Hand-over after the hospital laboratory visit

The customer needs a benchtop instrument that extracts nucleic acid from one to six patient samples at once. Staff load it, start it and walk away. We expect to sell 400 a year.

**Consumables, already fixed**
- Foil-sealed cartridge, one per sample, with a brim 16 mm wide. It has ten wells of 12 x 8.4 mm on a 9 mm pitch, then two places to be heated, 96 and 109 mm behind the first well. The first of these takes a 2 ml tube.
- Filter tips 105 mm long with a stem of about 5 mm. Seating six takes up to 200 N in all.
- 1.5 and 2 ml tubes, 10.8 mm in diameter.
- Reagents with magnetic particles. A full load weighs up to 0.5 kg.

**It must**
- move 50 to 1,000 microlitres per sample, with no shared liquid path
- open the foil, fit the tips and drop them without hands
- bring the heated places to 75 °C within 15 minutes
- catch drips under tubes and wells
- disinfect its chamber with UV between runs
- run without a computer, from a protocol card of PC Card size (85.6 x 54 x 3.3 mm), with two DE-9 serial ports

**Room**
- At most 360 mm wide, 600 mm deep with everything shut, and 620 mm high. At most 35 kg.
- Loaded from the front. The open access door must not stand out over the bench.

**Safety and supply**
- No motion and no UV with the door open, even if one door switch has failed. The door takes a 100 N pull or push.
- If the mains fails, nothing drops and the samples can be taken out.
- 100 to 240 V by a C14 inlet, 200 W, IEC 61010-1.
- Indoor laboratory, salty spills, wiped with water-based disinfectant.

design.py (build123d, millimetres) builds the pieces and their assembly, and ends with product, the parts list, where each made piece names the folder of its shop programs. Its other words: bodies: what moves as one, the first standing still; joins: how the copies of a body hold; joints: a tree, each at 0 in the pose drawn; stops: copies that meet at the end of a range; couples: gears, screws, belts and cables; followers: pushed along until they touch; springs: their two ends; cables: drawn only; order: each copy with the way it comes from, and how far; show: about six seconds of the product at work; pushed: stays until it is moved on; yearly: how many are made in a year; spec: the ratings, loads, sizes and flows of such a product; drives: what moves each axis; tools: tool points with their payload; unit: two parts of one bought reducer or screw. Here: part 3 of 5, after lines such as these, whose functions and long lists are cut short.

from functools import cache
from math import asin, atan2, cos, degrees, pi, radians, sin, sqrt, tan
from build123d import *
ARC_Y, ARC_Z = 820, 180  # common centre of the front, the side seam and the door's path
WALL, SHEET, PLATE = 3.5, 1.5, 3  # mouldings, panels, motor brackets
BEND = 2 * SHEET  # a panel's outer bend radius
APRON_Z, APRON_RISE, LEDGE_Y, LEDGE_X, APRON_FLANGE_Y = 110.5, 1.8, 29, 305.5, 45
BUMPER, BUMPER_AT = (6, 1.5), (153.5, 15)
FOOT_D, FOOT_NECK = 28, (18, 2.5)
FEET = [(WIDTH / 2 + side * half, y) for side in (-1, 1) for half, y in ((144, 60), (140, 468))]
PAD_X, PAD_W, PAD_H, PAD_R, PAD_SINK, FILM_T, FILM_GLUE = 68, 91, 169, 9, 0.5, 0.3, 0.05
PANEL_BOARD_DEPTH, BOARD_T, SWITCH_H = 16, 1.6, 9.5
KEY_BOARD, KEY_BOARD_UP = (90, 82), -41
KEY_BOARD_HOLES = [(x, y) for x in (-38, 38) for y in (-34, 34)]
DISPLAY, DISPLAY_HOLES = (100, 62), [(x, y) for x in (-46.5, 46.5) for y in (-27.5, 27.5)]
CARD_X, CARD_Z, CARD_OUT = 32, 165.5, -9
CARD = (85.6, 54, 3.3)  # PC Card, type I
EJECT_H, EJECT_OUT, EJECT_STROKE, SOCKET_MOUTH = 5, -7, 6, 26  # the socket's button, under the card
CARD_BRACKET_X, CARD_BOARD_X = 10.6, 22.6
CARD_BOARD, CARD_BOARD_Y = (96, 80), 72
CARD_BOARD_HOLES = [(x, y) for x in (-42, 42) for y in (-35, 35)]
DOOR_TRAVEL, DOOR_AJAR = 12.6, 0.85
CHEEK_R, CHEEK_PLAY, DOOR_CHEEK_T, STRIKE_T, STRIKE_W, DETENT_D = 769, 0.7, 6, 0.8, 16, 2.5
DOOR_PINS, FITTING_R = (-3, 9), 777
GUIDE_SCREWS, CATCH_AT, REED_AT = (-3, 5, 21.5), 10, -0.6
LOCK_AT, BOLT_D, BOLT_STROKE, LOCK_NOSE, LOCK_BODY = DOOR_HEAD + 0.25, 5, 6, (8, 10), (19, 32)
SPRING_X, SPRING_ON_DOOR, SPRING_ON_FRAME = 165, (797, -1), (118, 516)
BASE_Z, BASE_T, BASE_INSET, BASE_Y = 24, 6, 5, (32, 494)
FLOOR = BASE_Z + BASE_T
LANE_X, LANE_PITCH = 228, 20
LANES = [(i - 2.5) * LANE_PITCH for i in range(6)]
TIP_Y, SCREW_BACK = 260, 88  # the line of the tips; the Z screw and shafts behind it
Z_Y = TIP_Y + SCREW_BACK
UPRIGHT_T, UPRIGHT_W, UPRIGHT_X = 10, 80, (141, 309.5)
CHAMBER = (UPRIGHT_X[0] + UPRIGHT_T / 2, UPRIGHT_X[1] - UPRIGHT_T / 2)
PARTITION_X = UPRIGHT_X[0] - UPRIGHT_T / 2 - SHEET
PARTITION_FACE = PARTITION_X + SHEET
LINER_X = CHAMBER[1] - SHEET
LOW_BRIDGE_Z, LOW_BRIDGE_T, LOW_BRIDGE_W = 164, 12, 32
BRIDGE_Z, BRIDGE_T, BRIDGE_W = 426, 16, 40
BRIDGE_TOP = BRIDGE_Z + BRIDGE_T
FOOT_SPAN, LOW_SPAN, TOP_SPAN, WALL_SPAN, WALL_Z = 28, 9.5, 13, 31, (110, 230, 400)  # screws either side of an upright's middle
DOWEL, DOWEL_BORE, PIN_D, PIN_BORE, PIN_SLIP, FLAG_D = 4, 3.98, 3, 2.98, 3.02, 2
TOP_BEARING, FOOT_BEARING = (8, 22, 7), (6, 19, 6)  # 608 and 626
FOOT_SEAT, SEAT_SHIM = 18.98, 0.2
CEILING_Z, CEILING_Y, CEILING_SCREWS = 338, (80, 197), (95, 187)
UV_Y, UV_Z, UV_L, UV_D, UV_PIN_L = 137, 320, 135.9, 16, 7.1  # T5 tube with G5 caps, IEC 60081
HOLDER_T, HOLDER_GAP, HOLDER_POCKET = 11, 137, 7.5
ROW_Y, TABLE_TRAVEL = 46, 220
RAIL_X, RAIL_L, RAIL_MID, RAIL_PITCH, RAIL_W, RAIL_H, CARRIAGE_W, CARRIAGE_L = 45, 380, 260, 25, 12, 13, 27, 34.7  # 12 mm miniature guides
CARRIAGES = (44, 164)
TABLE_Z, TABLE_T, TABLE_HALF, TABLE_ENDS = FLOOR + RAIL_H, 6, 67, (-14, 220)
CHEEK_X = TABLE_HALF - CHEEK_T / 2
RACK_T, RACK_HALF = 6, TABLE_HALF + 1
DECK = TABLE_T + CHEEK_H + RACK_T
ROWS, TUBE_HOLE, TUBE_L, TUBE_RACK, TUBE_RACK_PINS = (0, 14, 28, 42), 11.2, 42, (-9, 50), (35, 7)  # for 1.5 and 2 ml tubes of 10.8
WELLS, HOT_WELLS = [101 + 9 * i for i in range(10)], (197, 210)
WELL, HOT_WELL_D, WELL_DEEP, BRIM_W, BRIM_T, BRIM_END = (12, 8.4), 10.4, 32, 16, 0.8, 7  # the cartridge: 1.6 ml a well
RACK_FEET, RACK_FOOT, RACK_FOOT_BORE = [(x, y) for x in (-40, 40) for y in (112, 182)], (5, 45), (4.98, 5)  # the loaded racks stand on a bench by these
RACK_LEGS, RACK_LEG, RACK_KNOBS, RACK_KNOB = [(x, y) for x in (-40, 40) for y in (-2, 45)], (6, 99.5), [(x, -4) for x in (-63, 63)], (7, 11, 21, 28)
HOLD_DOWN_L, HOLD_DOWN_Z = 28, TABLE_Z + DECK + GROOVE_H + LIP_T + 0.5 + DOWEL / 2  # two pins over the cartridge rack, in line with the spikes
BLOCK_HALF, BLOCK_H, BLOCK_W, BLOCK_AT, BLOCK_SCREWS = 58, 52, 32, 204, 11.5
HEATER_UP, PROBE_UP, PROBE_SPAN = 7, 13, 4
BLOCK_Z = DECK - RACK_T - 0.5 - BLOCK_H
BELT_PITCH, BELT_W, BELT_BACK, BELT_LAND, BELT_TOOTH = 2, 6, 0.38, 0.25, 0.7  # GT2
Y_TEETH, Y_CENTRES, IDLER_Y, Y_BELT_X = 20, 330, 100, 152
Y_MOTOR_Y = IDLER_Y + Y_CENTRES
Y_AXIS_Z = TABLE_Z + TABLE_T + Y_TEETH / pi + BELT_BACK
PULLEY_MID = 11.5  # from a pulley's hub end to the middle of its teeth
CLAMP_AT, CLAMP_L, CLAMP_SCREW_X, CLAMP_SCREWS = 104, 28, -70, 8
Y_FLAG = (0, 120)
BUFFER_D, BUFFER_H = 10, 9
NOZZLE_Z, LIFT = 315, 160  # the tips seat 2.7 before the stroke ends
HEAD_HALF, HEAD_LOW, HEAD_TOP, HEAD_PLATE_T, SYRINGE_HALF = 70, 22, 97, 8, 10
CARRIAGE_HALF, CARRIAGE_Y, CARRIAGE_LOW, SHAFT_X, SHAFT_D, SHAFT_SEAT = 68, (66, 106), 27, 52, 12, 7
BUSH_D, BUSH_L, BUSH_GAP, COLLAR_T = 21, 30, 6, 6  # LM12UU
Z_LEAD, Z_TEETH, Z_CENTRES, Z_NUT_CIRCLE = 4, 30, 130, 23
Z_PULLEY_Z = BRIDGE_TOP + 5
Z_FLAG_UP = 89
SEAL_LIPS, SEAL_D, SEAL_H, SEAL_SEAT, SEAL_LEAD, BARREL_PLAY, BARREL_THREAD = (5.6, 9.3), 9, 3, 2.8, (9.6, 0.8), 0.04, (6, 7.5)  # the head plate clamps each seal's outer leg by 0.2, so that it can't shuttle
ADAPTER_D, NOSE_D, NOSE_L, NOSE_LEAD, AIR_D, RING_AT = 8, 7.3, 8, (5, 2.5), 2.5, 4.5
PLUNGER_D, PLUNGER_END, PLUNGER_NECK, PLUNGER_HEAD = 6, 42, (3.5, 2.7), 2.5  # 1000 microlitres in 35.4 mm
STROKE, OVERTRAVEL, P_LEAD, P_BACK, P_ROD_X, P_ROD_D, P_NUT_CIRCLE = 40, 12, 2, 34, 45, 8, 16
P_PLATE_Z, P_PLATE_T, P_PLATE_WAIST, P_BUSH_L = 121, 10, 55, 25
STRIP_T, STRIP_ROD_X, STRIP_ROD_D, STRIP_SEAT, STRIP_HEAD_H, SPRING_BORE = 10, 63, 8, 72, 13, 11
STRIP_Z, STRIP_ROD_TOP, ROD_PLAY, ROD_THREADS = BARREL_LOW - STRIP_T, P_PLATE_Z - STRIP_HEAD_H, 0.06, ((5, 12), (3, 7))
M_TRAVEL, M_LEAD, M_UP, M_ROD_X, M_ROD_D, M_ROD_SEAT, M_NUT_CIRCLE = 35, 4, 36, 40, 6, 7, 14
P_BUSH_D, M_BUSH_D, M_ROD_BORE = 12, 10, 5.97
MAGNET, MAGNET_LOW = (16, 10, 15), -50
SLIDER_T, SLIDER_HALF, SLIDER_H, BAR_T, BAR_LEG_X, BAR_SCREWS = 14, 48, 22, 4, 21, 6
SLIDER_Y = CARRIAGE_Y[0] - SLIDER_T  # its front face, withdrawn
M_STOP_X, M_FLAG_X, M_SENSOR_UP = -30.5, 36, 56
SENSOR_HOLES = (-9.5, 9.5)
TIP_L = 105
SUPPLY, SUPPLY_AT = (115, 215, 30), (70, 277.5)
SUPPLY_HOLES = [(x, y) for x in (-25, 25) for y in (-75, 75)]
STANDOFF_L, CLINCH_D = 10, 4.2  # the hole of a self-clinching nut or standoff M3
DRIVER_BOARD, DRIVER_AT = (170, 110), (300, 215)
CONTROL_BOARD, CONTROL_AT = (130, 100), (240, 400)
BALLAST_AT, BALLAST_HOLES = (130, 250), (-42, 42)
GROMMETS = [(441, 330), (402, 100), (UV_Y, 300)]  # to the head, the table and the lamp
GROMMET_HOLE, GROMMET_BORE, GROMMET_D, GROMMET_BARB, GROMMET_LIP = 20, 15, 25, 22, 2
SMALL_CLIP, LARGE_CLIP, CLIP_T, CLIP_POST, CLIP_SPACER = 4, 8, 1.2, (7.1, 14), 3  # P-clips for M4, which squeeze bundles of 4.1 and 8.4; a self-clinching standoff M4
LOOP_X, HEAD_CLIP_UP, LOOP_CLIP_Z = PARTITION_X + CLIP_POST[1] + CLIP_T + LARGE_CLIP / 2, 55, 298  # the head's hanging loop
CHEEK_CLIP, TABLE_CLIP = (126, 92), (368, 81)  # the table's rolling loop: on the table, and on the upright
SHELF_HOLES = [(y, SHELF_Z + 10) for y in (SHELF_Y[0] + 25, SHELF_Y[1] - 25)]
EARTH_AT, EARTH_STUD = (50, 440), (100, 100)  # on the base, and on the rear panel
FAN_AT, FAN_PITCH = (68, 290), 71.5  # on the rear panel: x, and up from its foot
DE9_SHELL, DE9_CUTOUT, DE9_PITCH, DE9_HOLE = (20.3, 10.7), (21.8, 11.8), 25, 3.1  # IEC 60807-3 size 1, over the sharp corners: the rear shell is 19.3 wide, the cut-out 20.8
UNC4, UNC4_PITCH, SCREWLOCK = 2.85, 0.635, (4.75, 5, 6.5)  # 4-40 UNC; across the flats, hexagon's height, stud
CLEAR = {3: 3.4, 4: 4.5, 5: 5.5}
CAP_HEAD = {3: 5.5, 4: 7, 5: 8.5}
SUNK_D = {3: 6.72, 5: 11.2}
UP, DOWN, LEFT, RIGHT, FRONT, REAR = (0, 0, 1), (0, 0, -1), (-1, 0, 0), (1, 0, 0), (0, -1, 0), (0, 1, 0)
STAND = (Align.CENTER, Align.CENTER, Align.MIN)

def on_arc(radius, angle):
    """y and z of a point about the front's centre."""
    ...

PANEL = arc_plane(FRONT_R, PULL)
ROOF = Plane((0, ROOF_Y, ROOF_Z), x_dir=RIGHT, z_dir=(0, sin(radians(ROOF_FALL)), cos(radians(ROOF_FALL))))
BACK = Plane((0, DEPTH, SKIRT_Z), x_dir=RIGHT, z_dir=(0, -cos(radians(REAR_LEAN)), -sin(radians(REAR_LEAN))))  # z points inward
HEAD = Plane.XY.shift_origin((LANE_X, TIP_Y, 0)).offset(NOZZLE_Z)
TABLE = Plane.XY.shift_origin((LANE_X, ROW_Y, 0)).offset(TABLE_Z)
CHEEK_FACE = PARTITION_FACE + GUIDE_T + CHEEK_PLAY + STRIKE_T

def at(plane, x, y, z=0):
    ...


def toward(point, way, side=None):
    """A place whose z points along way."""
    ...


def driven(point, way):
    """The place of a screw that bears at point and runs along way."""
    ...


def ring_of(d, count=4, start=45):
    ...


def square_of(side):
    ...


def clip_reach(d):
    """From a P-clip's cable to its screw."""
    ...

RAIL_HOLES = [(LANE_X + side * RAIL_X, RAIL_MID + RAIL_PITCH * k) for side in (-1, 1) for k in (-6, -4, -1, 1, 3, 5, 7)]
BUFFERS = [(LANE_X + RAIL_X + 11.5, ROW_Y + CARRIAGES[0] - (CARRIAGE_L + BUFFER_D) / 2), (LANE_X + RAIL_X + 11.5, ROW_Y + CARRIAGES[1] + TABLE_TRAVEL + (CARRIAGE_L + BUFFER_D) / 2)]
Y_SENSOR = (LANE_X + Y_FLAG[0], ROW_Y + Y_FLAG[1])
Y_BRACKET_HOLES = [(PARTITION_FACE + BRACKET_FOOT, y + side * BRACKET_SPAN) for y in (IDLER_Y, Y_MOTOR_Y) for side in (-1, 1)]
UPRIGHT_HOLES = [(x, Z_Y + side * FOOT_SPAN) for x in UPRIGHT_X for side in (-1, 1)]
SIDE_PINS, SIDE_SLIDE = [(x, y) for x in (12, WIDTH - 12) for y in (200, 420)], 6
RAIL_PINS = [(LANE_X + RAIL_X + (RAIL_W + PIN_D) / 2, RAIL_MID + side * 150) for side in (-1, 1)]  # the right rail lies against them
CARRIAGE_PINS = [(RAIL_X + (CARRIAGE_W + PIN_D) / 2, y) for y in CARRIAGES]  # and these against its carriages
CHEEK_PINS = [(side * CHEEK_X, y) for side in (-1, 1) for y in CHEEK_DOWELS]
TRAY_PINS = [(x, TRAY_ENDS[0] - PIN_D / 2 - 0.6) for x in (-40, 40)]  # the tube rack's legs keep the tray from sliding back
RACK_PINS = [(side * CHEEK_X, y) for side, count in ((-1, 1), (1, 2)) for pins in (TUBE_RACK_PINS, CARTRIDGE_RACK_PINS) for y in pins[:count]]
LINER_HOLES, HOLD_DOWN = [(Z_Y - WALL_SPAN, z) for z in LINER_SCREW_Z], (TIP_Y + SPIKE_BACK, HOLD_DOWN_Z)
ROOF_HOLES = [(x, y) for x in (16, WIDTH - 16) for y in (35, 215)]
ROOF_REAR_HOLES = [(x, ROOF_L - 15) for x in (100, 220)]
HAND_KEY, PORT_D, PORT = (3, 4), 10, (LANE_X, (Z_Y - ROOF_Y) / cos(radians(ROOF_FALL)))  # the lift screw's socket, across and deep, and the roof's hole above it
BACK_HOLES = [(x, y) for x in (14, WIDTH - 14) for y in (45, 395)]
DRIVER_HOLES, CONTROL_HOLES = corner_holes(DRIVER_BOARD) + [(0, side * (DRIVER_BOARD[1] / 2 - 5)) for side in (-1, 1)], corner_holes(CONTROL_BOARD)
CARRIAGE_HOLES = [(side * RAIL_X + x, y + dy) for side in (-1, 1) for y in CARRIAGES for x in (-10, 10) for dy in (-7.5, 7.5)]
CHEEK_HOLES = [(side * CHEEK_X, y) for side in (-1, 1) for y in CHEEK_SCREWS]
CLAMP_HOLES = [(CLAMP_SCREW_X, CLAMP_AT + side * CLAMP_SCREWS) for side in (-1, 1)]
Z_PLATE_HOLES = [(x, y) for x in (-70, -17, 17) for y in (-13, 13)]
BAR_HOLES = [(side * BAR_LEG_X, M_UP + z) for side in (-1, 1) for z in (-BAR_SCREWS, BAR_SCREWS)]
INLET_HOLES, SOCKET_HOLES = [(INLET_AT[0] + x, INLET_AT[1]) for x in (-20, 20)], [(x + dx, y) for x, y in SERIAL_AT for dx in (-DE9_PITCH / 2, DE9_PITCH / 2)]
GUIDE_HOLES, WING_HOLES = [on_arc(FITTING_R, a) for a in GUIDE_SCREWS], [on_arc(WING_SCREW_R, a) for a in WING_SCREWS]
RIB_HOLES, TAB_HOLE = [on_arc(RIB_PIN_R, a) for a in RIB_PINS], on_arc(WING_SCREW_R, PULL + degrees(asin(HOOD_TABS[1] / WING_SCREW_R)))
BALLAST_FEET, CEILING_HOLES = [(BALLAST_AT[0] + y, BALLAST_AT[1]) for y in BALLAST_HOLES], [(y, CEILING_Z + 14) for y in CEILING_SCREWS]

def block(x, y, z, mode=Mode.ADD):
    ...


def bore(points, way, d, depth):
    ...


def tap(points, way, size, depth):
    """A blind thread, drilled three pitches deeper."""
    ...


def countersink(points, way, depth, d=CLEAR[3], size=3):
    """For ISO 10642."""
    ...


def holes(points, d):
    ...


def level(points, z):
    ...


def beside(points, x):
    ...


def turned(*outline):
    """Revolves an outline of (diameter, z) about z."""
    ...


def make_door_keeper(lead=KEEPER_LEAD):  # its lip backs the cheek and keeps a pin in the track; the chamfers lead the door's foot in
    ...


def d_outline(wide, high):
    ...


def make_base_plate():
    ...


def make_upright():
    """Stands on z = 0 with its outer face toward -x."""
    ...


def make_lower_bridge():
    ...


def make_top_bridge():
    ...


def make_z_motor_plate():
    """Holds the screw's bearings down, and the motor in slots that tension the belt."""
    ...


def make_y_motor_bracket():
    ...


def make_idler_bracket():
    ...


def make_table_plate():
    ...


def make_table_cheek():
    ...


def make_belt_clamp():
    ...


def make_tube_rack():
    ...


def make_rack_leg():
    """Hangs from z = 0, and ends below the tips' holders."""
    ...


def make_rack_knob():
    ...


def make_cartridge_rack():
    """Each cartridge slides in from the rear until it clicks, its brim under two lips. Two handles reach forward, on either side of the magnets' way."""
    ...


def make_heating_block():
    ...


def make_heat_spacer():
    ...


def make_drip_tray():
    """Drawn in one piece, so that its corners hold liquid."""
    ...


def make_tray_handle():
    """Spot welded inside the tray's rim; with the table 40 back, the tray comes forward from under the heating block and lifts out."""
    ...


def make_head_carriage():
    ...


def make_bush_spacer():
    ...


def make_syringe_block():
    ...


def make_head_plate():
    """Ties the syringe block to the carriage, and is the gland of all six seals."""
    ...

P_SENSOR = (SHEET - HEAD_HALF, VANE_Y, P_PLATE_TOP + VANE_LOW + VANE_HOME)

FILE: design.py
def make_magnet_slider():
    y0, y1 = SLIDER_Y, SLIDER_Y + SLIDER_T
    with BuildPart() as slider:
        block((-SLIDER_HALF, SLIDER_HALF), (y0, y1), (M_UP - SLIDER_H / 2, M_UP + SLIDER_H / 2))
        bore([(side * M_ROD_X, y0, M_UP) for side in (-1, 1)], REAR, M_BUSH_D, SLIDER_T)
        bore([(0, y0, M_UP)], REAR, 8.5, SLIDER_T)
        tap([(x, y0, M_UP + z) for x, z in ring_of(M_NUT_CIRCLE, 2, 0)] + [(x, y0, z) for x, z in BAR_HOLES], REAR, 3, 7)
        bore([(M_STOP_X, y0, M_UP + BAR_SCREWS)], REAR, 4, SLIDER_T)
        bore([(M_FLAG_X, y0 + SLIDER_T / 2, M_UP + SLIDER_H / 2)], DOWN, FLAG_D, 4.5)
    return slider.part


def make_magnet_bar():
    top, half = M_UP + SLIDER_H / 2, LANES[-1] + MAGNET[0] / 2
    with BuildPart() as bar:
        with BuildSketch(Plane.XZ.offset(-SLIDER_Y)) as outline:
            with Locations((0, MAGNET_LOW + 9)):
                Rectangle(2 * half, 18)
            with Locations(*[(side * BAR_LEG_X, (top + MAGNET_LOW) / 2) for side in (-1, 1)]):
                Rectangle(12, top - MAGNET_LOW)
            fillet(outline.vertices(), 2)
            holes(BAR_HOLES, CLEAR[3])
        extrude(amount=BAR_T)
    return bar.part


def make_m_motor_plate():
    with BuildPart() as plate:
        with BuildSketch():
            RectangleRounded(2 * M_ROD_X + 14, 38, 3)
            holes([(0, 0)], 22.3)  # NEMA 14
            holes([(side * M_ROD_X, 0) for side in (-1, 1)], CLEAR[3])
        extrude(amount=PLATE)
        countersink(level(square_of(26), 0), UP, PLATE)
    return plate.part


def coil(outer, wire, length):
    with BuildPart() as spring:
        Cylinder(outer / 2, length, align=STAND)
        Hole(outer / 2 - wire)
    return spring.part


STRIP_SPRING = (10.2, 0.8, STRIP_ROD_TOP - STRIP_SEAT)
DOOR_HOOK, FRAME_HOOK = Vector(SPRING_X, *on_arc(SPRING_ON_DOOR[0], SPRING_ON_DOOR[1] + DOOR_AJAR)), Vector(SPRING_X, *SPRING_ON_FRAME)
SPRING_WAY = (FRAME_HOOK - DOOR_HOOK).normalized()
DOOR_SPRING = (10, 0.6, (FRAME_HOOK - DOOR_HOOK).length - 3)


def make_stripper_spring():
    return coil(*STRIP_SPRING)


def make_door_spring():
    return coil(*DOOR_SPRING)


# ---- Bare circuit boards
def bare_board(size, points):
    with BuildPart() as board:
        with BuildSketch():
            RectangleRounded(*size, 2)
            holes(points, 3.2)
        extrude(amount=BOARD_T)
    return board.part


def make_driver_board():
    return bare_board(DRIVER_BOARD, DRIVER_HOLES)


def make_controller_board():
    return bare_board(CONTROL_BOARD, CONTROL_HOLES)


def make_keypad_board():
    return bare_board(KEY_BOARD, KEY_BOARD_HOLES)


def make_card_board():
    return bare_board(CARD_BOARD, CARD_BOARD_HOLES)


# ---- Bought fasteners
def hex_socket(top, across, deep):
    with BuildSketch(Plane.XY.offset(top)) as socket:
        RegularPolygon(across / 2, 6, major_radius=False)
    extrude(socket.sketch, amount=-deep, mode=Mode.SUBTRACT)


def shank(d, length):
    return [(0, -length), (0.8 * d, -length), (d, 0.1 * d - length)]


@cache
def make_cap_screw(d, length):  # ISO 4762
    with BuildPart() as screw:
        turned(*shank(d, length), (d, 0), (CAP_HEAD[d], 0), (CAP_HEAD[d], d), (0, d))
        hex_socket(d, 0.8 * d, 0.5 * d)
    return screw.part


@cache
def make_button_screw(d, length):  # ISO 7380
    with BuildPart() as screw:
        turned(*shank(d, length), (d, 0), (1.9 * d, 0), (1.9 * d, 0.1 * d), (1.5 * d, 0.38 * d), (0.9 * d, 0.55 * d), (0, 0.55 * d))
        hex_socket(0.55 * d, 0.63 * d, 0.35 * d)
    return screw.part


@cache
def make_sunk_screw(d, length):  # ISO 10642
    with BuildPart() as screw:
        turned(*shank(d, length), (d, (d - SUNK_D[d]) / 2), (SUNK_D[d], 0), (0, 0))
        hex_socket(0, {3: 2, 5: 3}[d], 0.37 * d)
    return screw.part


@cache
def make_set_screw(d, length):  # ISO 4026
    with BuildPart() as screw:
        turned(*shank(d, length), (d, 0), (0, 0))
        hex_socket(0, d / 2, 0.6 * d)
    return screw.part


@cache
def make_tapping_screw(d, length):
    with BuildPart() as screw:
        turned((0, -length), (0.2 * d, -length), (d, 0.8 * d - length), (d, 0), (1.9 * d, 0), (1.9 * d, 0.48 * d), (1.25 * d, 0.83 * d), (0, 0.83 * d))
        for turn in (0, 90):
            with Locations((0, 0, 0.83 * d)):
                Box(d, 0.22 * d, d, rotation=(0, 0, turn), mode=Mode.SUBTRACT)
    return screw.part


@cache
def make_nut(d, across, high):
    with BuildPart() as nut:
        with BuildSketch():
            RegularPolygon(across / 2, 6, major_radius=False)
            Circle(d / 2, mode=Mode.SUBTRACT)
        extrude(amount=high)
    return nut.part


@cache
def make_ring(inner, outer, high):
    """A bush, washer, spacer, standoff or bearing ring on z = 0."""
    with BuildPart() as ring:
        Cylinder(outer / 2, high, align=STAND)
        Hole(inner / 2)
    return ring.part


@cache
def make_pin(d, length):  # ISO 2338, and ground rods
    with BuildPart() as pin:
        Cylinder(d / 2, length, align=STAND)
        chamfer(pin.edges().filter_by(GeomType.CIRCLE), 0.08 * d)
    return pin.part


def make_tapped_shaft(d, length, size, ends):
    with BuildPart() as shaft:
        add(make_pin(d, length))
        for z, way in ((0, UP), (length, DOWN))[:ends]:
            bore([(0, 0, z)], way, size, 2.5 * size)
    return shaft.part


@cache
def make_clinch_nut():
    """M3; its body stands on z = 0, and its shank in the sheet."""
    with BuildPart() as nut:
        turned((3, -0.9), (CLINCH_D, -0.9), (CLINCH_D, 0), (6.3, 0), (6.3, 1.5), (3, 1.5))
    return nut.part


def make_stud(d, length):
    with BuildPart() as stud:
        turned((0, 0), (d, 0), (d, length - 0.6), (d - 1.2, length), (0, length))
    return stud.part


def make_lock_nut():  # ISO 7040 M5
    with BuildPart() as nut:
        add(make_nut(5, 8, 4.7))
        turned((5, 4.7), (7.5, 4.7), (6.4, 6.2), (5, 6.2))
    return nut.part


def make_spring_pin(length):  # ISO 8752, as fitted
    with BuildPart() as pin:
        turned((1.2, 0), (1.7, 0), (FLAG_D, 0.4), (FLAG_D, length - 0.4), (1.7, length), (1.2, length))
        block((-0.12, 0.12), (0, FLAG_D), (0, length), Mode.SUBTRACT)
    return pin.part


@cache
def make_cable_clip(d):
    """A closed P-clip on z = 0; the cable runs along y, and the screw stands at +x."""
    with BuildPart() as clip:
        with BuildSketch(Plane.XZ):
            Rectangle(clip_reach(d) + 5, 2 * CLIP_T, align=Align.MIN)
            with Locations((0, d / 2 + CLIP_T)):
                Circle(d / 2 + CLIP_T)
                Circle(d / 2, mode=Mode.SUBTRACT)
        extrude(amount=5, both=True)
        fillet(clip.edges().filter_by(Axis.Z).group_by(Axis.X)[-1], 4)
        bore([(clip_reach(d), 0, 0)], UP, 4.4, 2 * CLIP_T)
    return clip.part


# ---- Bought drive parts
NEMA17, NEMA14 = (42.3, 31), (35.2, 26)  # side, pitch of the M3 holes
MOTOR_THREAD, SHAFT_L, PLUG_UP = 4.5, 24, 5
Y_MOTOR_L, Z_MOTOR_L, P_MOTOR_L, M_MOTOR_L = 40, 48, 40, 28


def make_motor(frame, length, shaft):
    """Its face lies on z = 0, and the socket for its leads looks along -y."""
    side, pitch = frame
    with BuildPart() as motor:
        for z0, z1, corner in ((-8, 0, 4), (8 - length, -8, 6), (-length, 8 - length, 4)):
            with BuildSketch(Plane.XY.offset(z0)) as section:
                Rectangle(side, side)
                chamfer(section.vertices(), corner * side / NEMA17[0])
            extrude(amount=z1 - z0)
        Cylinder(11, 2, align=STAND)
        block((-8, 8), (-side / 2 - 4, 0), (PLUG_UP - 3 - length, PLUG_UP + 3 - length))
        bore([(0, 0, 2)], DOWN, shaft + 0.2, 9)
        bore(level(square_of(pitch), 0), DOWN, 3, MOTOR_THREAD)
    return motor.part


def make_motor_shaft(d, length, flat=0):
    with BuildPart() as shaft:
        turned((0, -6.8), (d, -6.8), (d, length - 0.4), (d - 0.8, length), (0, length))
        if flat:
            block((d / 2 - flat, d), (-d, d), (5, length), Mode.SUBTRACT)
    return shaft.part


def make_lead_nut(d, barrel, long, flange_d, flange_t, points):
    """Its flange stands on z = 0; the barrel hangs below."""
    with BuildPart() as nut:
        turned((d + 0.1, -long), (barrel, -long), (barrel, 0), (flange_d, 0), (flange_d, flange_t), (d + 0.1, flange_t))
        bore(level(points, 0), UP, CLEAR[3], flange_t)
    return nut.part


Z_SCREW_L = BRIDGE_Z + 2 - LOW_BRIDGE_Z - LOW_BRIDGE_T


def make_z_screw():
    """Tr10 x 4 with machined ends; its upper shoulder lies on z = 0."""
    low = -Z_SCREW_L
    with BuildPart() as screw:
        turned((0, low - 8), (5, low - 8), (5.97, low - 7.5), (5.97, low + 0.5), (10, low + 0.5), (10, 0), (8, 0), (8, 19), (6, 19), (6, 35), (0, 35))
        block((2.5, 4), (-4, 4), (19, 35), Mode.SUBTRACT)
        hex_socket(35, *HAND_KEY)  # winds the head up without power
    return screw.part


def pulley_d(teeth):
    return teeth * BELT_PITCH / pi - 2 * BELT_LAND


def toothed_rim(teeth, low):
    """Seven millimetres of GT2 teeth between two flanges, with a groove on the y axis."""
    d = pulley_d(teeth)
    with BuildSketch(Plane.XY.offset(low + 1)) as rim:
        Circle(d / 2)
        with PolarLocations(d / 2, teeth, 90):
            Rectangle(2 * BELT_TOOTH + 0.1, 1.3, mode=Mode.SUBTRACT)
    extrude(rim.sketch, amount=7)
    with Locations((0, 0, low), (0, 0, low + 8)):
        Cylinder(d / 2 + 1.9, 1, align=STAND)


PULLEY_HUB = 7


def make_pulley(teeth, shaft):
    with BuildPart() as pulley:
        Cylinder(8, PULLEY_HUB, align=STAND)
        toothed_rim(teeth, PULLEY_HUB)
        Hole(shaft / 2)
        bore([(0, 0, PULLEY_HUB / 2)], RIGHT, 3, 8)
    return pulley.part


def make_idler_wheel():
    with BuildPart() as wheel:
        toothed_rim(Y_TEETH, -4.5)
        Hole(4.05)
    return wheel.part


def make_idler_hub():
    with BuildPart() as hub:
        turned((5.1, -5), (9.5, -5), (9.5, -4.6), (8, -4.6), (8, 4.6), (9.5, 4.6), (9.5, 5), (5.1, 5))
    return hub.part

def make_belt(teeth, centres):
    """Endless, round two like pulleys at the origin and at x = centres."""
    r, half = teeth * BELT_PITCH / (2 * pi), teeth * BELT_PITCH / 2 + centres

    def spot(s, out):
        s, back = s % half, s % (2 * half) >= half
        turn = max(s - centres, 0) / r
        x, y = min(s, centres) + (r + out) * sin(turn), (r + out) * cos(turn)
        return (centres - x, -y) if back else (x, y)

    tooth = ((-0.62, 0), (-0.35, BELT_TOOTH), (0.35, BELT_TOOTH), (0.62, 0))
    with BuildPart() as belt:
        with BuildSketch():
            with Locations((centres / 2, 0)):
                SlotCenterToCenter(centres, 2 * (r + BELT_BACK))
            Polygon(*[spot(k * BELT_PITCH + u, -BELT_LAND - deep) for k in range(round(2 * half / BELT_PITCH)) for u, deep in tooth], align=None, mode=Mode.SUBTRACT)
        extrude(amount=BELT_W / 2, both=True)
    return belt.part


def rail_section(play):
    w, n = 6 + play, 5 + play
    Polygon((-w, -play), (w, -play), (w, 3.6), (n, 4.6), (n, 5.4), (w, 6.4), (w, 8 + play), (-w, 8 + play), (-w, 6.4), (-n, 5.4), (-n, 4.6), (-w, 3.6), align=None)


def make_rail():
    with BuildPart() as rail:
        with BuildSketch(Plane.XZ):
            rail_section(0)
        extrude(amount=RAIL_L / 2, both=True)
        points = [(0, RAIL_PITCH * k, 8) for k in range(-7, 8)]
        bore(points, DOWN, 3.5, 8)
        bore(points, DOWN, 6, 4.5)
    return rail.part


def make_rail_carriage():
    with BuildPart() as carriage:
        block((-13.5, 13.5), (-10.85, 10.85), (3, RAIL_H))
        block((-13, 13), (-CARRIAGE_L / 2, CARRIAGE_L / 2), (3, RAIL_H - 0.5))
        with BuildSketch(Plane.XZ):
            rail_section(0.1)
        extrude(amount=CARRIAGE_L, both=True, mode=Mode.SUBTRACT)
        bore([(x, y, RAIL_H) for x in (-10, 10) for y in (-7.5, 7.5)], DOWN, 3, 3.5)
    return carriage.part


def make_ball_bush():
    with BuildPart() as bush:
        grooves = [p for z in (3.5, BUSH_L - 4.8) for p in ((BUSH_D, z), (20, z), (20, z + 1.3), (BUSH_D, z + 1.3))]
        turned((SHAFT_D + 0.04, 0), (BUSH_D - 0.8, 0), (BUSH_D, 0.4), *grooves, (BUSH_D, BUSH_L - 0.4), (BUSH_D - 0.8, BUSH_L), (SHAFT_D + 0.04, BUSH_L))
    return bush.part


def make_rubber_foot(d, high, seat, size, neck=None):
    """Seats on z = 0, with its screw's head sunk in it."""
    root = [(neck[0], 0), neck, (d, neck[1])] if neck else [(d, 0)]
    with BuildPart() as foot:
        turned((CLEAR[size], 0), *root, (d - high / 12, high), (CAP_HEAD[size] + 1, high), (CAP_HEAD[size] + 1, seat), (CLEAR[size], seat))
        fillet(foot.edges().filter_by(GeomType.CIRCLE).group_by(Axis.Z)[-1].sort_by(SortBy.RADIUS)[-1], d / 8)
    return foot.part


def make_o_ring(inner, cord):
    with BuildPart() as ring:
        Torus((inner + cord) / 2, cord / 2)
    return ring.part


def make_plunger_seal():
    """A U-cup, open toward the barrel; it stands on its outer leg, and the shorter inner lip is free."""
    inner, outer = SEAL_LIPS
    with BuildPart() as seal:
        turned((8, 0), (SEAL_D - 0.1, 0), (outer, 0.6), (SEAL_D, SEAL_H), (PLUNGER_D + 0.1, SEAL_H), (inner, 0.9), (PLUNGER_D, 0.4), (6.7, 0.4), (7.2, 1.8), (7.7, 1.8))
    return seal.part


def make_magnet():
    with BuildPart() as magnet:
        Box(*MAGNET, align=(Align.CENTER, Align.MAX, Align.MIN))
    return magnet.part


CATCH_D, CATCH_L, CATCH_BALL, CATCH_STROKE, CATCH_SET = 6, 15, 3.5, 1, 0.8  # a ball plunger; the door's strike presses its ball in by 0.8, and by 0.3 in a detent


def make_ball_plunger_body():
    r = CATCH_BALL / 2
    lip = 0.12 * r
    mouth = sqrt(r * r - (r - CATCH_STROKE - lip) ** 2) + 0.02
    with BuildPart() as body:
        with Locations((0, 0, -CATCH_L / 2)):
            Cylinder(CATCH_D / 2, CATCH_L)
        chamfer(body.edges().filter_by(GeomType.CIRCLE), 0.08 * CATCH_D)
        with Locations((0, 0, -lip / 2)):
            Cylinder(mouth, lip, mode=Mode.SUBTRACT)  # rolled in, keeps the ball
        with Locations((0, 0, -lip - 0.3 * CATCH_L)):
            Cylinder(r + 0.05, 0.6 * CATCH_L, mode=Mode.SUBTRACT)  # room for the spring
        hex_socket(2.4 - CATCH_L, 3, 2.4)
    return body.part


def make_ball_plunger_ball():
    with BuildPart() as ball:
        with Locations((0, 0, CATCH_STROKE - CATCH_BALL / 2)):
            Sphere(CATCH_BALL / 2)
    return ball.part


def make_bumper():
    d, high = BUMPER
    with BuildPart() as bumper:
        Cylinder(d / 2, high, align=STAND)
        fillet(bumper.edges().sort_by(Axis.Z)[-1], 0.8 * high)
    return bumper.part


# ---- Bought electrics
SENSOR_BASE = 3


def make_lock_body():
    """A tubular solenoid; its shoulder lies on z = 0, and a spring inside draws the bolt back."""
    (nose, nose_l), (d, long) = LOCK_NOSE, LOCK_BODY
    with BuildPart() as body:
        turned((0, -long), (d, -long), (d, 0), (nose, 0), (nose, nose_l - 0.8), (nose - 1.6, nose_l), (0, nose_l))
        bore([(0, 0, nose_l)], DOWN, BOLT_D + 0.1, BOLT_L - 1)
    return body.part


BOLT_L = 30


def make_lock_bolt():
    return make_pin(BOLT_D, BOLT_L)


def make_home_sensor():
    """A flag passes along y through its slot."""
    with BuildPart() as sensor:
        block((-12.5, 12.5), (-3.15, 3.15), (0, SENSOR_BASE))
        block((-6, 6), (-3.15, 3.15), (0, 10.8))
        block((-1.6, 1.6), (-4, 4), (SENSOR_BASE, 11), Mode.SUBTRACT)
        bore([(x, 0, 0) for x in SENSOR_HOLES], UP, 3.3, SENSOR_BASE)
    return sensor.part


def make_supply():
    w, long, high = SUPPLY
    with BuildPart() as supply:
        Box(w, long, high, align=STAND)
        block((-w, w), (long / 2 - 17, long), (14, high), Mode.SUBTRACT)
        with Locations((0, long / 2 - 9, 14)):
            with GridLocations(9.5, 1, 10, 1):
                Box(1.5, 13, 9, align=STAND)  # nine screw terminals
        with Locations((0, -9, high)):
            with GridLocations(1, 12, 1, 14):
                Box(w - 24, 5, 2, mode=Mode.SUBTRACT)
        bore(level(SUPPLY_HOLES, 0), UP, 4, 5)
    return supply.part


def make_inlet():
    """Its flange lies on z = 0; the cord plugs in from +z."""
    with BuildPart() as inlet:
        block((-15.5, 15.5), (-25.7, 25.7), (0, 3))
        with BuildSketch():
            SlotOverall(50, 12)
            holes([(-20, 0), (20, 0)], CLEAR[3])
        extrude(amount=3)
        with BuildSketch():
            RectangleRounded(27, 47, 1.5)
        extrude(amount=-24)
        with BuildSketch(Plane.XY.offset(3)):
            Polygon((-12, -21.5), (12, -21.5), (12, -10), (7, -5), (-7, -5), (-12, -10), align=None)
        extrude(amount=-17, mode=Mode.SUBTRACT)
        for x, y in ((-7, -15.5), (0, -11.5), (7, -15.5)):
            block((x - 1, x + 1), (y - 2, y + 2), (-15, 0))
            block((x - 0.4, x + 0.4), (y - 2.4, y + 2.4), (-32, -20))
        block((-11, 11), (-3, 4), (3, 4))  # fuse drawer
        block((-10, 10), (8, 21), (3, 6))  # rocker switch
    return inlet.part


def make_serial_socket():
    with BuildPart() as socket:
        block((-15.4, 15.4), (-6.2, 6.2), (0, 1))
        with BuildSketch(Plane.XY.offset(1)) as shell:
            Trapezoid(17, 8.4, 80)
            fillet(shell.vertices(), 2)
        extrude(amount=6)
        extrude(d_outline(*DE9_SHELL), amount=-9)
        bore([(side * DE9_PITCH / 2, 0, 0) for side in (-1, 1)], UP, DE9_HOLE, 1)
        bore([(2.77 * (k - 2 + row / 2), 2.84 * row - 1.42, 7) for row in (0, 1) for k in range(5 - row)], DOWN, 1.1, 4)
    return socket.part


def make_screwlock():
    """Its shoulder lies on z = 0; the plug's screw goes into its head."""
    across, high, long = SCREWLOCK
    with BuildPart() as post:
        with BuildSketch():
            RegularPolygon(across / 2, 6, major_radius=False, rotation=30)
        extrude(amount=high)
        turned(*shank(UNC4, long), (UNC4, 0), (0, 0))
        bore([(0, 0, high)], DOWN, UNC4, high - 1)
    return post.part


def make_fan_frame():
    with BuildPart() as frame:
        with BuildSketch():
            RectangleRounded(80, 80, 4)
            holes([(0, 0)], 76)
            holes(square_of(FAN_PITCH), 4.3)
        extrude(amount=25)
        for turn in (0, 90):
            Box(77, 4, 2, rotation=(0, 0, turn), align=STAND)
        Cylinder(15, 3, align=STAND)
    return frame.part


def make_fan_rotor():
    with BuildPart() as rotor:
        with Locations((0, 0, 3)):
            Cylinder(16, 20, align=STAND)
        with Locations(*[Rot(0, 0, 360 / 7 * k) * Pos(25, 0, 13) * Rot(40, 0, 0) for k in range(7)]):
            Box(22, 20, 1.2)
    return rotor.part


def make_ballast():
    with BuildPart() as ballast:
        block((-47, 47), (-8, 8), (0, 1.5))
        block((-36, 36), (-17, 17), (0, 22))
        bore([(x, 0, 0) for x in BALLAST_HOLES], UP, CLEAR[3], 2)
    return ballast.part


def make_uv_tube():
    with BuildPart() as tube:
        Cylinder(UV_D / 2, UV_L)
        with Locations((-2.4, 0, 0), (2.4, 0, 0)):
            Cylinder(1.2, UV_L + 2 * UV_PIN_L)
    return tube.part


def make_lamp_holder():
    """Hangs from z = 0; the tube's pins slide up its slot and turn."""
    drop = CEILING_Z - UV_Z
    with BuildPart() as holder:
        block((-HOLDER_T / 2, HOLDER_T / 2), (-10, 10), (-drop - 9, 0))
        block((HOLDER_T / 2 - HOLDER_POCKET, HOLDER_T), (-1.3, 1.3), (-drop - 9, -drop), Mode.SUBTRACT)
        bore([(HOLDER_T / 2, 0, -drop)], LEFT, 7.25, HOLDER_POCKET)
        bore([(0, y, 0) for y in (-6, 6)], DOWN, 2.3, 9)
    return holder.part


def make_display():
    """Its board's face lies on z = 0, and the glass stands before it."""
    with BuildPart() as display:
        block((-DISPLAY[0] / 2, DISPLAY[0] / 2), (-DISPLAY[1] / 2, DISPLAY[1] / 2), (-BOARD_T, 0))
        block((-42, 42), (-20, 20), (0, 9.5))
        block((-10, 10), (-26, -21), (-9, 0))
        bore(level(DISPLAY_HOLES, 0), DOWN, 3.2, BOARD_T)
    return display.part


def make_led():
    with BuildPart() as led:
        turned((0, 0), (3.8, 0), (3.8, 1), (3, 1), (3, 3.7), (0, 3.7))
        with Locations((0, 0, 3.7)):
            Sphere(1.5)
        block((-1.5, 1.5), (-0.25, 0.25), (-4, 0))
    return led.part


def make_grommet():
    """The panel's face lies on z = 0; the tapered lip is pushed through the hole."""
    back = -SHEET - GROMMET_LIP
    with BuildPart() as grommet:
        turned((GROMMET_BORE, back), (GROMMET_D, back), (GROMMET_D, -SHEET), (GROMMET_HOLE, -SHEET), (GROMMET_HOLE, 0), (GROMMET_BARB, 0), (GROMMET_HOLE - 1, GROMMET_LIP), (GROMMET_BORE, GROMMET_LIP))
        fillet(grommet.edges().filter_by(GeomType.CIRCLE).filter_by(lambda e: abs(e.radius - GROMMET_BORE / 2) < 0.01), 0.2 * GROMMET_LIP)
    return grommet.part


def make_roof_plug():
    """The roof's face lies on z = 0; the tapered lip is pushed through the hole."""
    d, back = PORT_D, -SHEET - GROMMET_LIP
    with BuildPart() as plug:
        turned((0, back), (d - 1, back), (d + 1.5, -SHEET), (d, -SHEET), (d, 0), (d + 4, 0), (d + 3, SHEET), (0, SHEET))
    return plug.part


def make_earth_tag():
    with BuildPart() as tag:
        turned((5.3, 0), (10, 0), (10, 0.8), (5.3, 0.8))
        block((-2, 2), (4, 16), (0, 0.8))
        block((-2, 2), (9, 16), (0, 4))
    return tag.part


CARD_MIDDLE, EJECT_ROD = CARD_X - CARD_BOARD_X - BOARD_T, (2, -CARD[1] / 2 - 1.8, 40)  # the rod's diameter, place and length


def make_card_socket():
    """Lies on its board, z = 0; the card slides in from -x."""
    mouth, end = SOCKET_MOUTH - CARD_BOARD_Y, CARD_OUT + CARD[0] - CARD_BOARD_Y
    with BuildPart() as socket:
        block((mouth, end + 7), (-31, 31), (0, CARD_MIDDLE + 3.5))
        block((mouth, end - 4), (-24, 24), (0, 20), Mode.SUBTRACT)
        block((mouth, end), (-CARD[1] / 2 - 0.1, CARD[1] / 2 + 0.1), (CARD_MIDDLE - CARD[2] / 2 - 0.05, CARD_MIDDLE + CARD[2] / 2 + 0.05), Mode.SUBTRACT)
        bore([(mouth, EJECT_ROD[1], CARD_MIDDLE)], RIGHT, EJECT_ROD[0] + 0.1, EJECT_ROD[2])
    return socket.part


def make_eject_button():
    """Pushed in, it works a lever in the socket that frees the card from its contacts."""
    (d, y, long), end, top = EJECT_ROD, SOCKET_MOUTH - EJECT_STROKE - CARD_BOARD_Y, -CARD[1] / 2 - 0.5
    with BuildPart() as button:
        block((EJECT_OUT - CARD_BOARD_Y, end), (top - EJECT_H, top), (CARD_MIDDLE - CARD[2] / 2, CARD_MIDDLE + CARD[2] / 2))
        with Locations(toward((end, y, CARD_MIDDLE), RIGHT)):
            Cylinder(d / 2, long, align=STAND)
    return button.part


def make_card():
    with BuildPart() as card:
        Box(CARD[2], CARD[0], CARD[1], align=(Align.CENTER, Align.MIN, Align.CENTER))
    return card.part


# ---- Consumables; tubes and cartridges hang from z = 0
def make_filter_tip():
    end, grip = NOSE_L - TIP_L, NOSE_D + 0.1
    with BuildPart() as tip:
        turned((grip, NOSE_L), (10.2, NOSE_L), (10.2, -3), (9.4, -4), (9.2, -26), (5.2, -34), (4.8, -55), (3, end + 12), (1.6, end), (0.8, end), (2.2, end + 12), (3.8, -55), (4.2, -34), (8.2, -26), (8.2, -4), (grip, -2))
    return tip.part


def make_tip_holder():
    with BuildPart() as holder:
        turned((0, -104), (8, -104), (11, -20), (11, 0), (13.4, 0), (13.4, 4), (10.4, 4), (10.4, -1), (9.8, -2), (9.8, -20), (6.8, -103), (0, -103))
    return holder.part


def make_tube(straight):
    with BuildPart() as tube:
        turned((0, -TUBE_L), (3.5, -TUBE_L), (10.8, -straight), (10.8, 0), (13, 0), (13, 3), (9, 3), (9, -straight), (2.2, 1 - TUBE_L), (0, 1 - TUBE_L))
    return tube.part


def make_cartridge():
    with BuildPart() as cartridge:
        with BuildSketch() as brim:
            with Locations((0, WELLS[0] - BRIM_END)):
                Rectangle(BRIM_W, HOT_WELLS[1] - WELLS[0] + 2 * BRIM_END, align=(Align.CENTER, Align.MIN))
            fillet(brim.vertices().group_by(Axis.Y)[0], BRIM_W / 2 - 0.1)
            holes([(0, HOT_WELLS[0])], TUBE_HOLE)
        extrude(amount=BRIM_T)
        for mode, wall in ((Mode.ADD, 0), (Mode.SUBTRACT, 0.7)):
            with BuildSketch(Plane.XY.offset(BRIM_T)):
                with Locations(*[(0, y) for y in WELLS]):
                    SlotOverall(WELL[0] - 2 * wall, WELL[1] - 2 * wall)
                with Locations((0, HOT_WELLS[1])):
                    Circle(HOT_WELL_D / 2 - wall)
            extrude(amount=wall - WELL_DEEP - BRIM_T, taper=1.5, mode=mode)
    return cartridge.part


# ---- Places
def on_head(x=0, y=0, z=0):
    return at(HEAD, x, y, z)


def on_table(x=0, y=0, z=0):
    return at(TABLE, x, y, z)


DOOR = Pos(0, ARC_Y, ARC_Z) * Rot(-DOOR_AJAR, 0, 0) * Pos(0, -ARC_Y, -ARC_Z)
CATCH = toward((CHEEK_FACE - STRIKE_T - CATCH_STROKE + CATCH_SET, *on_arc(FITTING_R, CATCH_AT)), RIGHT)
LOCK = toward((PARTITION_X, *on_arc(FITTING_R, LOCK_AT)), RIGHT)  # its bolt shoots over the shut door's cheek
LEDGE = Plane((0, 0, APRON_Z), x_dir=RIGHT, z_dir=(0, -sin(radians(APRON_RISE)), cos(radians(APRON_RISE))))
Y_MOTOR = toward((PARTITION_FACE, Y_MOTOR_Y, Y_AXIS_Z), RIGHT, FRONT)
Y_PULLEY = toward((Y_BELT_X - PULLEY_MID, Y_MOTOR_Y, Y_AXIS_Z), RIGHT, FRONT)
IDLER = toward((Y_BELT_X, IDLER_Y, Y_AXIS_Z), RIGHT, REAR)
Z_MOTOR = toward((LANE_X - Z_CENTRES, Z_Y, BRIDGE_TOP), UP, REAR) * Rot(0, 0, 90)
Z_PULLEYS = [Pos(LANE_X, Z_Y, Z_PULLEY_Z), Pos(LANE_X - Z_CENTRES, Z_Y, Z_PULLEY_Z) * Rot(0, 0, 180)]
P_MOTOR = toward(on_head(0, P_BACK, HEAD_TOP), UP, FRONT)
M_MOTOR = toward(on_head(0, -SYRINGE_HALF - PLATE, M_UP), REAR, RIGHT)
SENSORS = [
    Pos(*Y_SENSOR, FLOOR),
    toward((CHAMBER[0], Z_Y, NOZZLE_Z + Z_FLAG_UP), RIGHT, REAR),
    toward(on_head(*P_SENSOR), RIGHT, REAR),
    toward(on_head(M_FLAG_X, CARRIAGE_Y[0], M_SENSOR_UP), FRONT, RIGHT),
]
DRIVER, CONTROLLER = (Plane((PARTITION_FACE - STANDOFF_L, y, z), x_dir=FRONT, z_dir=LEFT) for y, z in (DRIVER_AT, CONTROL_AT))
KEY_PLANE = Plane(at(PANEL, PAD_X, KEY_BOARD_UP, -PANEL_BOARD_DEPTH - BOARD_T), x_dir=RIGHT, z_dir=PANEL.z_dir)
CARD_PLANE = Plane((CARD_BOARD_X, CARD_BOARD_Y, CARD_Z), x_dir=REAR, z_dir=RIGHT)
OUTSIDE = -BACK.z_dir
BLOCK_END = (-BLOCK_HALF, BLOCK_AT)
P_ROD_L = OVERTRAVEL + P_BUSH_L + STROKE + 5
Z_SHAFT_LOW = LOW_BRIDGE_Z + LOW_BRIDGE_T - SHAFT_SEAT
Z_SHAFT_L = BRIDGE_TOP - Z_SHAFT_LOW
M_ROD_L = CARRIAGE_Y[0] - SYRINGE_HALF + 2 * M_ROD_SEAT
P_SCREW_L, M_SCREW_L = 85, 75
SIDES = (-1, 1)
EARTHS = [Pos(*EARTH_AT, FLOOR), BACK.location * Pos(*EARTH_STUD, BEND) * Rot(0, 0, 180)]
BONDS = [ROOF.location * Pos(*p, -SHEET) for p in ROOF_REAR_HOLES] + [toward(at(BACK, *p), OUTSIDE) for p in BACK_HOLES]  # roof and sides are earthed to the rear panel here
CLIPS = [
    (toward((LOOP_X, TIP_Y + CARRIAGE_Y[1], NOZZLE_Z + HEAD_CLIP_UP), REAR, RIGHT), LARGE_CLIP),
    (toward((PARTITION_X + CLIP_POST[1], GROMMETS[0][0], LOOP_CLIP_Z), RIGHT, REAR), LARGE_CLIP),
    (toward(on_table(-TABLE_HALF - CLIP_SPACER, *CHEEK_CLIP), LEFT, DOWN), SMALL_CLIP),
    (toward((CHAMBER[0] + CLIP_SPACER, *TABLE_CLIP), RIGHT, DOWN), SMALL_CLIP),
]
CLINCH_NUTS = [  # the sheet, the side on which the nuts stand, and their places
    ("Partition", LEFT, beside(GUIDE_HOLES + RIB_HOLES + [SPRING_ON_FRAME], PARTITION_X)), ("Partition", RIGHT, beside(BALLAST_FEET, PARTITION_FACE)),
    ("Liner", LEFT, beside(WING_HOLES + LINER_HOLES, LINER_X)),
    ("Lamp reflector", RIGHT, beside(CEILING_HOLES, PARTITION_FACE + SHEET)), ("Lamp reflector", LEFT, beside(CEILING_HOLES, LINER_X - SHEET)),
    ("Cable shelf", RIGHT, beside(SHELF_HOLES, PARTITION_FACE + SHEET)),
    ("Sensor bracket", LEFT, [on_head(-HEAD_HALF, P_SENSOR[1] + y, P_SENSOR[2]) for y in SENSOR_HOLES]),
    ("Rear panel", BACK.z_dir, [at(BACK, *p, BEND) for p in BACK_HOLES + INLET_HOLES]),
    ("Rear panel", -ROOF.z_dir, [at(ROOF, *p, -3 * SHEET) for p in ROOF_REAR_HOLES]), ("Roof", -ROOF.z_dir, [at(ROOF, *p, -2 * SHEET) for p in ROOF_HOLES]),
]


def screws(screw, points, way):
    return [driven(p, way) * screw for p in points]


def row(piece, points, way=UP):
    return [toward(p, way, RIGHT if way in (UP, DOWN) else None) * piece for p in points]


if __name__ == "__main__":
    cap, button, tapping = make_cap_screw, make_button_screw, make_tapping_screw(2.9, 9.5)
    upright, sensor, holder, spacer, socket, keeper = make_upright(), make_home_sensor(), make_lamp_holder(), make_heat_spacer(), make_serial_socket(), make_door_keeper()
    assembly = Compound(children=[
        Pos(0, 0, BASE_Z) * make_base_plate(),  # Base plate-1
        *row(make_pin(PIN_D, 8), level(RAIL_PINS, BASE_Z + 0.5) + level(SIDE_PINS, FLOOR - 8)),  # Base pin
        *row(make_rubber_foot(FOOT_D, BASE_Z, 6, 5, FOOT_NECK), level(FEET, BASE_Z), DOWN),  # Foot
        *screws(cap(5, 12), level(FEET, BASE_Z - 6), UP),  # Foot screw
        *[Pos(x, Z_Y, FLOOR) * Rot(0, 0, turn) * upright for x, turn in zip(UPRIGHT_X, (0, 180))],  # Upright
        *screws(cap(5, 16), level(UPRIGHT_HOLES, BASE_Z), UP),  # Upright screw
        Pos(LANE_X, Z_Y, LOW_BRIDGE_Z) * make_lower_bridge(),  # Lower bridge-1
        *[driven((x + side * 0.5, Z_Y + y * LOW_SPAN, LOW_BRIDGE_Z + LOW_BRIDGE_T / 2), (side, 0, 0)) * cap(5, 12) for x, side in zip(UPRIGHT_X, (1, -1)) for y in SIDES],  # Lower bridge screw
        Pos(LANE_X, Z_Y, BRIDGE_Z) * make_top_bridge(),  # Top bridge-1
        *screws(cap(5, 25), [(x, Z_Y + side * TOP_SPAN, BRIDGE_TOP) for x in UPRIGHT_X for side in SIDES], DOWN),  # Top bridge screw
        *row(make_pin(DOWEL, 16), [(x, Z_Y, z) for z in (BASE_Z, BRIDGE_Z - 10) for x in UPRIGHT_X]),  # Frame dowel
        *[toward((x - side * 3, Z_Y, LOW_BRIDGE_Z + LOW_BRIDGE_T / 2), (side, 0, 0)) * make_pin(DOWEL, 16) for x, side in zip(UPRIGHT_X, (1, -1))],  # Frame dowel
        *[toward((x, *HOLD_DOWN), way) * make_pin(DOWEL, HOLD_DOWN_L) for x, way in ((PARTITION_FACE, RIGHT), (CHAMBER[1] + UPRIGHT_T, LEFT))],  # Hold-down pin
        # table drive
        *row(make_rail(), [(LANE_X + side * RAIL_X, RAIL_MID, FLOOR) for side in SIDES]),  # Table rail
        *row(make_rail_carriage(), [(LANE_X + side * RAIL_X, ROW_Y + y, FLOOR) for side in SIDES for y in CARRIAGES]),  # Rail carriage
        *screws(cap(3, 8), level(RAIL_HOLES, FLOOR + 3.5), DOWN),  # Rail screw
        *row(make_rubber_foot(BUFFER_D, BUFFER_H, 4, 3), level(BUFFERS, FLOOR)),  # Table buffer
        *screws(cap(3, 8), level(BUFFERS, FLOOR + 4), DOWN),  # Buffer screw
        Pos(PARTITION_FACE, Y_MOTOR_Y, FLOOR) * make_y_motor_bracket(),  # Table motor bracket-1
        Pos(PARTITION_FACE, IDLER_Y, FLOOR) * make_idler_bracket(),  # Idler bracket-1
        *screws(cap(3, 8), level(Y_BRACKET_HOLES, FLOOR + PLATE), DOWN),  # Bracket screw
        Y_MOTOR * make_motor(NEMA17, Y_MOTOR_L, 5),  # Table motor-1
        Y_MOTOR * make_motor_shaft(5, SHAFT_L, 0.5),  # Table motor shaft-1
        *[Y_MOTOR * Pos(x, y, PLATE) * cap(3, 6) for x, y in square_of(NEMA17[1])],  # Table motor screw
        Y_PULLEY * make_pulley(Y_TEETH, 5),  # Table pulley-1
        Y_PULLEY * toward((7, 0, PULLEY_HUB / 2), RIGHT) * make_set_screw(3, 5),  # Pulley set screw, thread lock-1
        toward((PARTITION_FACE + PLATE, IDLER_Y, Y_AXIS_Z), RIGHT) * make_ring(5.3, 10, 8),  # Idler spacer-1
        IDLER * make_idler_hub(),  # Idler hub-1
        IDLER * make_idler_wheel(),  # Idler wheel-1
        IDLER * Pos(0, 0, 5) * button(5, 30),  # Idler screw-1
        toward((PARTITION_FACE, IDLER_Y, Y_AXIS_Z), LEFT) * make_lock_nut(),  # Idler nut-1
        IDLER * make_belt(Y_TEETH, Y_CENTRES),  # Table belt-1
        *[place * sensor for place in SENSORS],  # Home sensor
        *[place * Pos(x, 0, SENSOR_BASE) * button(3, 8) for place in SENSORS for x in SENSOR_HOLES],  # Sensor screw
        # table
        TABLE.location * make_table_plate(),  # Table plate-1
        *screws(cap(3, 6), [on_table(x, y, TABLE_T - 3.1) for x, y in CARRIAGE_HOLES], DOWN),  # Carriage screw
        *row(make_table_cheek(), [on_table(side * CHEEK_X, 0, TABLE_T) for side in SIDES]),  # Table cheek
        *screws(cap(3, 12), [on_table(*p) for p in CHEEK_HOLES], UP),  # Cheek screw
        *row(make_pin(PIN_D, 12), [on_table(*p, DECK - 12) for p in RACK_PINS]),  # Rack pin
        *row(make_pin(PIN_D, 12), [on_table(*p) for p in CHEEK_PINS + TRAY_PINS]),  # Table pin
        *row(make_pin(PIN_D, 10), [on_table(*p, TABLE_T - 10) for p in CARRIAGE_PINS]),  # Carriage pin
        Pos(on_table(*Y_FLAG, TABLE_T - 14)) * make_spring_pin(14),  # Table flag-1
        Pos(on_table(0, CLAMP_AT, TABLE_T)) * make_belt_clamp(),  # Belt clamp-1
        *screws(cap(3, 10), [on_table(*p, TABLE_T + 5) for p in CLAMP_HOLES], DOWN),  # Clamp screw
        Pos(on_table(0, BLOCK_AT, BLOCK_Z)) * make_heating_block(),  # Heating block-1
        *[toward(on_table(side * BLOCK_HALF, BLOCK_AT + y * BLOCK_SCREWS, BLOCK_Z + HEATER_UP), (side, 0, 0)) * spacer for side in SIDES for y in SIDES],  # Heat spacer
        *[driven(on_table(side * TABLE_HALF, BLOCK_AT + y * BLOCK_SCREWS, BLOCK_Z + HEATER_UP), (-side, 0, 0)) * button(4, 16) for side in SIDES for y in SIDES],  # Block screw
        toward(on_table(*BLOCK_END, BLOCK_Z + HEATER_UP), RIGHT) * make_pin(6, 110),  # Heater-1
        driven(on_table(0, BLOCK_AT, BLOCK_Z), UP) * make_set_screw(3, 4),  # Heater set screw-1
        toward(on_table(-BLOCK_HALF, BLOCK_AT - PROBE_SPAN, BLOCK_Z + PROBE_UP), RIGHT) * make_pin(4, 15),  # Thermistor-1
        toward(on_table(-BLOCK_HALF, BLOCK_AT + PROBE_SPAN, BLOCK_Z + PROBE_UP), RIGHT) * make_pin(4, 14),  # Thermal fuse-1
        Pos(on_table(z=TABLE_T)) * make_drip_tray(),  # Drip tray-1
        Pos(on_table(z=TABLE_T)) * make_tray_handle(),  # Tray handle-1
        Pos(on_table(z=DECK - RACK_T)) * make_tube_rack(),  # Tube rack-1
        *row(make_rack_leg(), [on_table(*p, DECK - RACK_T) for p in RACK_LEGS]),  # Tube rack leg
        *row(make_rack_knob(), [on_table(*p, DECK) for p in RACK_KNOBS]),  # Tube rack knob
        *[driven(on_table(*p, z), way) * make_sunk_screw(3, 12) for points, z, way in ((RACK_LEGS, DECK, DOWN), (RACK_KNOBS, DECK - RACK_T, UP)) for p in points],  # Rack screw, thread lock

        Pos(on_table(z=DECK - RACK_T)) * make_cartridge_rack(),  # Cartridge rack-1
        *row(make_pin(*RACK_FOOT), [on_table(*p, DECK - RACK_T + RACK_FOOT_BORE[1]) for p in RACK_FEET], DOWN),  # Cartridge rack foot
        *row(make_tube(22), [on_table(x, ROWS[0], DECK) for x in LANES]),  # Elution tube
        *row(make_tip_holder(), [on_table(x, ROWS[1], DECK) for x in LANES]),  # Tip holder
        *row(make_tube(36), [on_table(x, ROWS[3], DECK) for x in LANES]),  # Sample tube
        *row(make_cartridge(), [on_table(x, 0, DECK) for x in LANES]),  # Reagent cartridge
        *row(make_tube(36), [on_table(x, HOT_WELLS[0], DECK + BRIM_T) for x in LANES]),  # Heated tube
        # lift
        *row(make_tapped_shaft(SHAFT_D, Z_SHAFT_L, 5, 1), [(LANE_X + side * SHAFT_X, Z_Y, Z_SHAFT_LOW) for side in SIDES]),  # Lift shaft
        *screws(make_sunk_screw(5, 16), [(LANE_X + side * SHAFT_X, Z_Y, LOW_BRIDGE_Z) for side in SIDES], UP),  # Shaft screw
        *row(make_ring(SHAFT_D - 0.3, 20, COLLAR_T), [(LANE_X + side * SHAFT_X, Z_Y, z) for z in (LOW_BRIDGE_Z + LOW_BRIDGE_T, BRIDGE_Z - COLLAR_T) for side in SIDES]),  # Stop collar
        Pos(LANE_X, Z_Y, BRIDGE_Z + 2) * make_z_screw(),  # Lift screw-1
        *row(make_ring(8, 12.5, 7), [(LANE_X, Z_Y, BRIDGE_TOP - z) for z in (14, 7)]),  # Top bearing inner ring
        *row(make_ring(12.6, 22, 7), [(LANE_X, Z_Y, BRIDGE_TOP - z) for z in (14, 7)]),  # Top bearing outer ring
        Pos(LANE_X, Z_Y, LOW_BRIDGE_Z + LOW_BRIDGE_T - 6) * make_ring(6, 10.2, 6),  # Foot bearing inner ring-1
        Pos(LANE_X, Z_Y, LOW_BRIDGE_Z + LOW_BRIDGE_T - 6) * make_ring(10.3, 19, 6),  # Foot bearing outer ring-1
        Pos(LANE_X, Z_Y, BRIDGE_TOP - 2 * TOP_BEARING[2] - SEAT_SHIM) * make_ring(16, 21.9, SEAT_SHIM),  # Seat shim-1
        Pos(LANE_X, Z_Y, BRIDGE_TOP) * make_ring(8.1, 12, 0.5),  # Bearing shim-1
        Pos(LANE_X, Z_Y, BRIDGE_TOP + 0.5) * make_nut(8, 13, 4),  # Bearing nut, thread lock-1
        Pos(LANE_X, Z_Y, BRIDGE_TOP) * make_z_motor_plate(),  # Lift motor plate-1
        *screws(cap(3, 8), [(LANE_X + x, Z_Y + y, BRIDGE_TOP + PLATE) for x, y in Z_PLATE_HOLES], DOWN),  # Motor plate screw
        Z_MOTOR * make_motor(NEMA17, Z_MOTOR_L, 5),  # Lift motor-1
        Z_MOTOR * make_motor_shaft(5, SHAFT_L, 0.5),  # Lift motor shaft-1
        *[Z_MOTOR * Pos(x, y, PLATE) * cap(3, 6) for x, y in square_of(NEMA17[1])],  # Lift motor screw
        Z_PULLEYS[0] * make_pulley(Z_TEETH, 6),  # Screw pulley-1
        Z_PULLEYS[1] * make_pulley(Z_TEETH, 5),  # Lift pulley-1
        *[place * toward((x, 0, PULLEY_HUB / 2), RIGHT) * make_set_screw(3, 5) for place, x in zip(Z_PULLEYS, (7.5, 7))],  # Pulley set screw, thread lock
        Pos(LANE_X - Z_CENTRES, Z_Y, Z_PULLEY_Z + PULLEY_MID) * make_belt(Z_TEETH, Z_CENTRES),  # Lift belt-1
        # head
        HEAD.location * make_head_carriage(),  # Head carriage-1
        *row(make_ball_bush(), [on_head(side * SHAFT_X, SCREW_BACK, HEAD_TOP - 0.2 - z) for z in (2 * BUSH_L + BUSH_GAP, BUSH_L) for side in SIDES]),  # Ball bush
        *row(make_bush_spacer(), [on_head(side * SHAFT_X, SCREW_BACK, HEAD_TOP - 0.2 - BUSH_L - BUSH_GAP) for side in SIDES]),  # Bush spacer
        Pos(on_head(0, SCREW_BACK, HEAD_TOP)) * make_lead_nut(10, 16, 16, 30, 5, ring_of(Z_NUT_CIRCLE)),  # Lift nut-1
        *screws(cap(3, 10), [on_head(x, SCREW_BACK + y, HEAD_TOP + 5) for x, y in ring_of(Z_NUT_CIRCLE)], DOWN),  # Lift nut screw
        toward(on_head(3 - CARRIAGE_HALF, SCREW_BACK, Z_FLAG_UP), LEFT) * make_spring_pin(12),  # Head flag-1
        HEAD.location * make_syringe_block(),  # Syringe block-1
        Pos(on_head(z=HEAD_TOP)) * make_head_plate(),  # Head plate-1
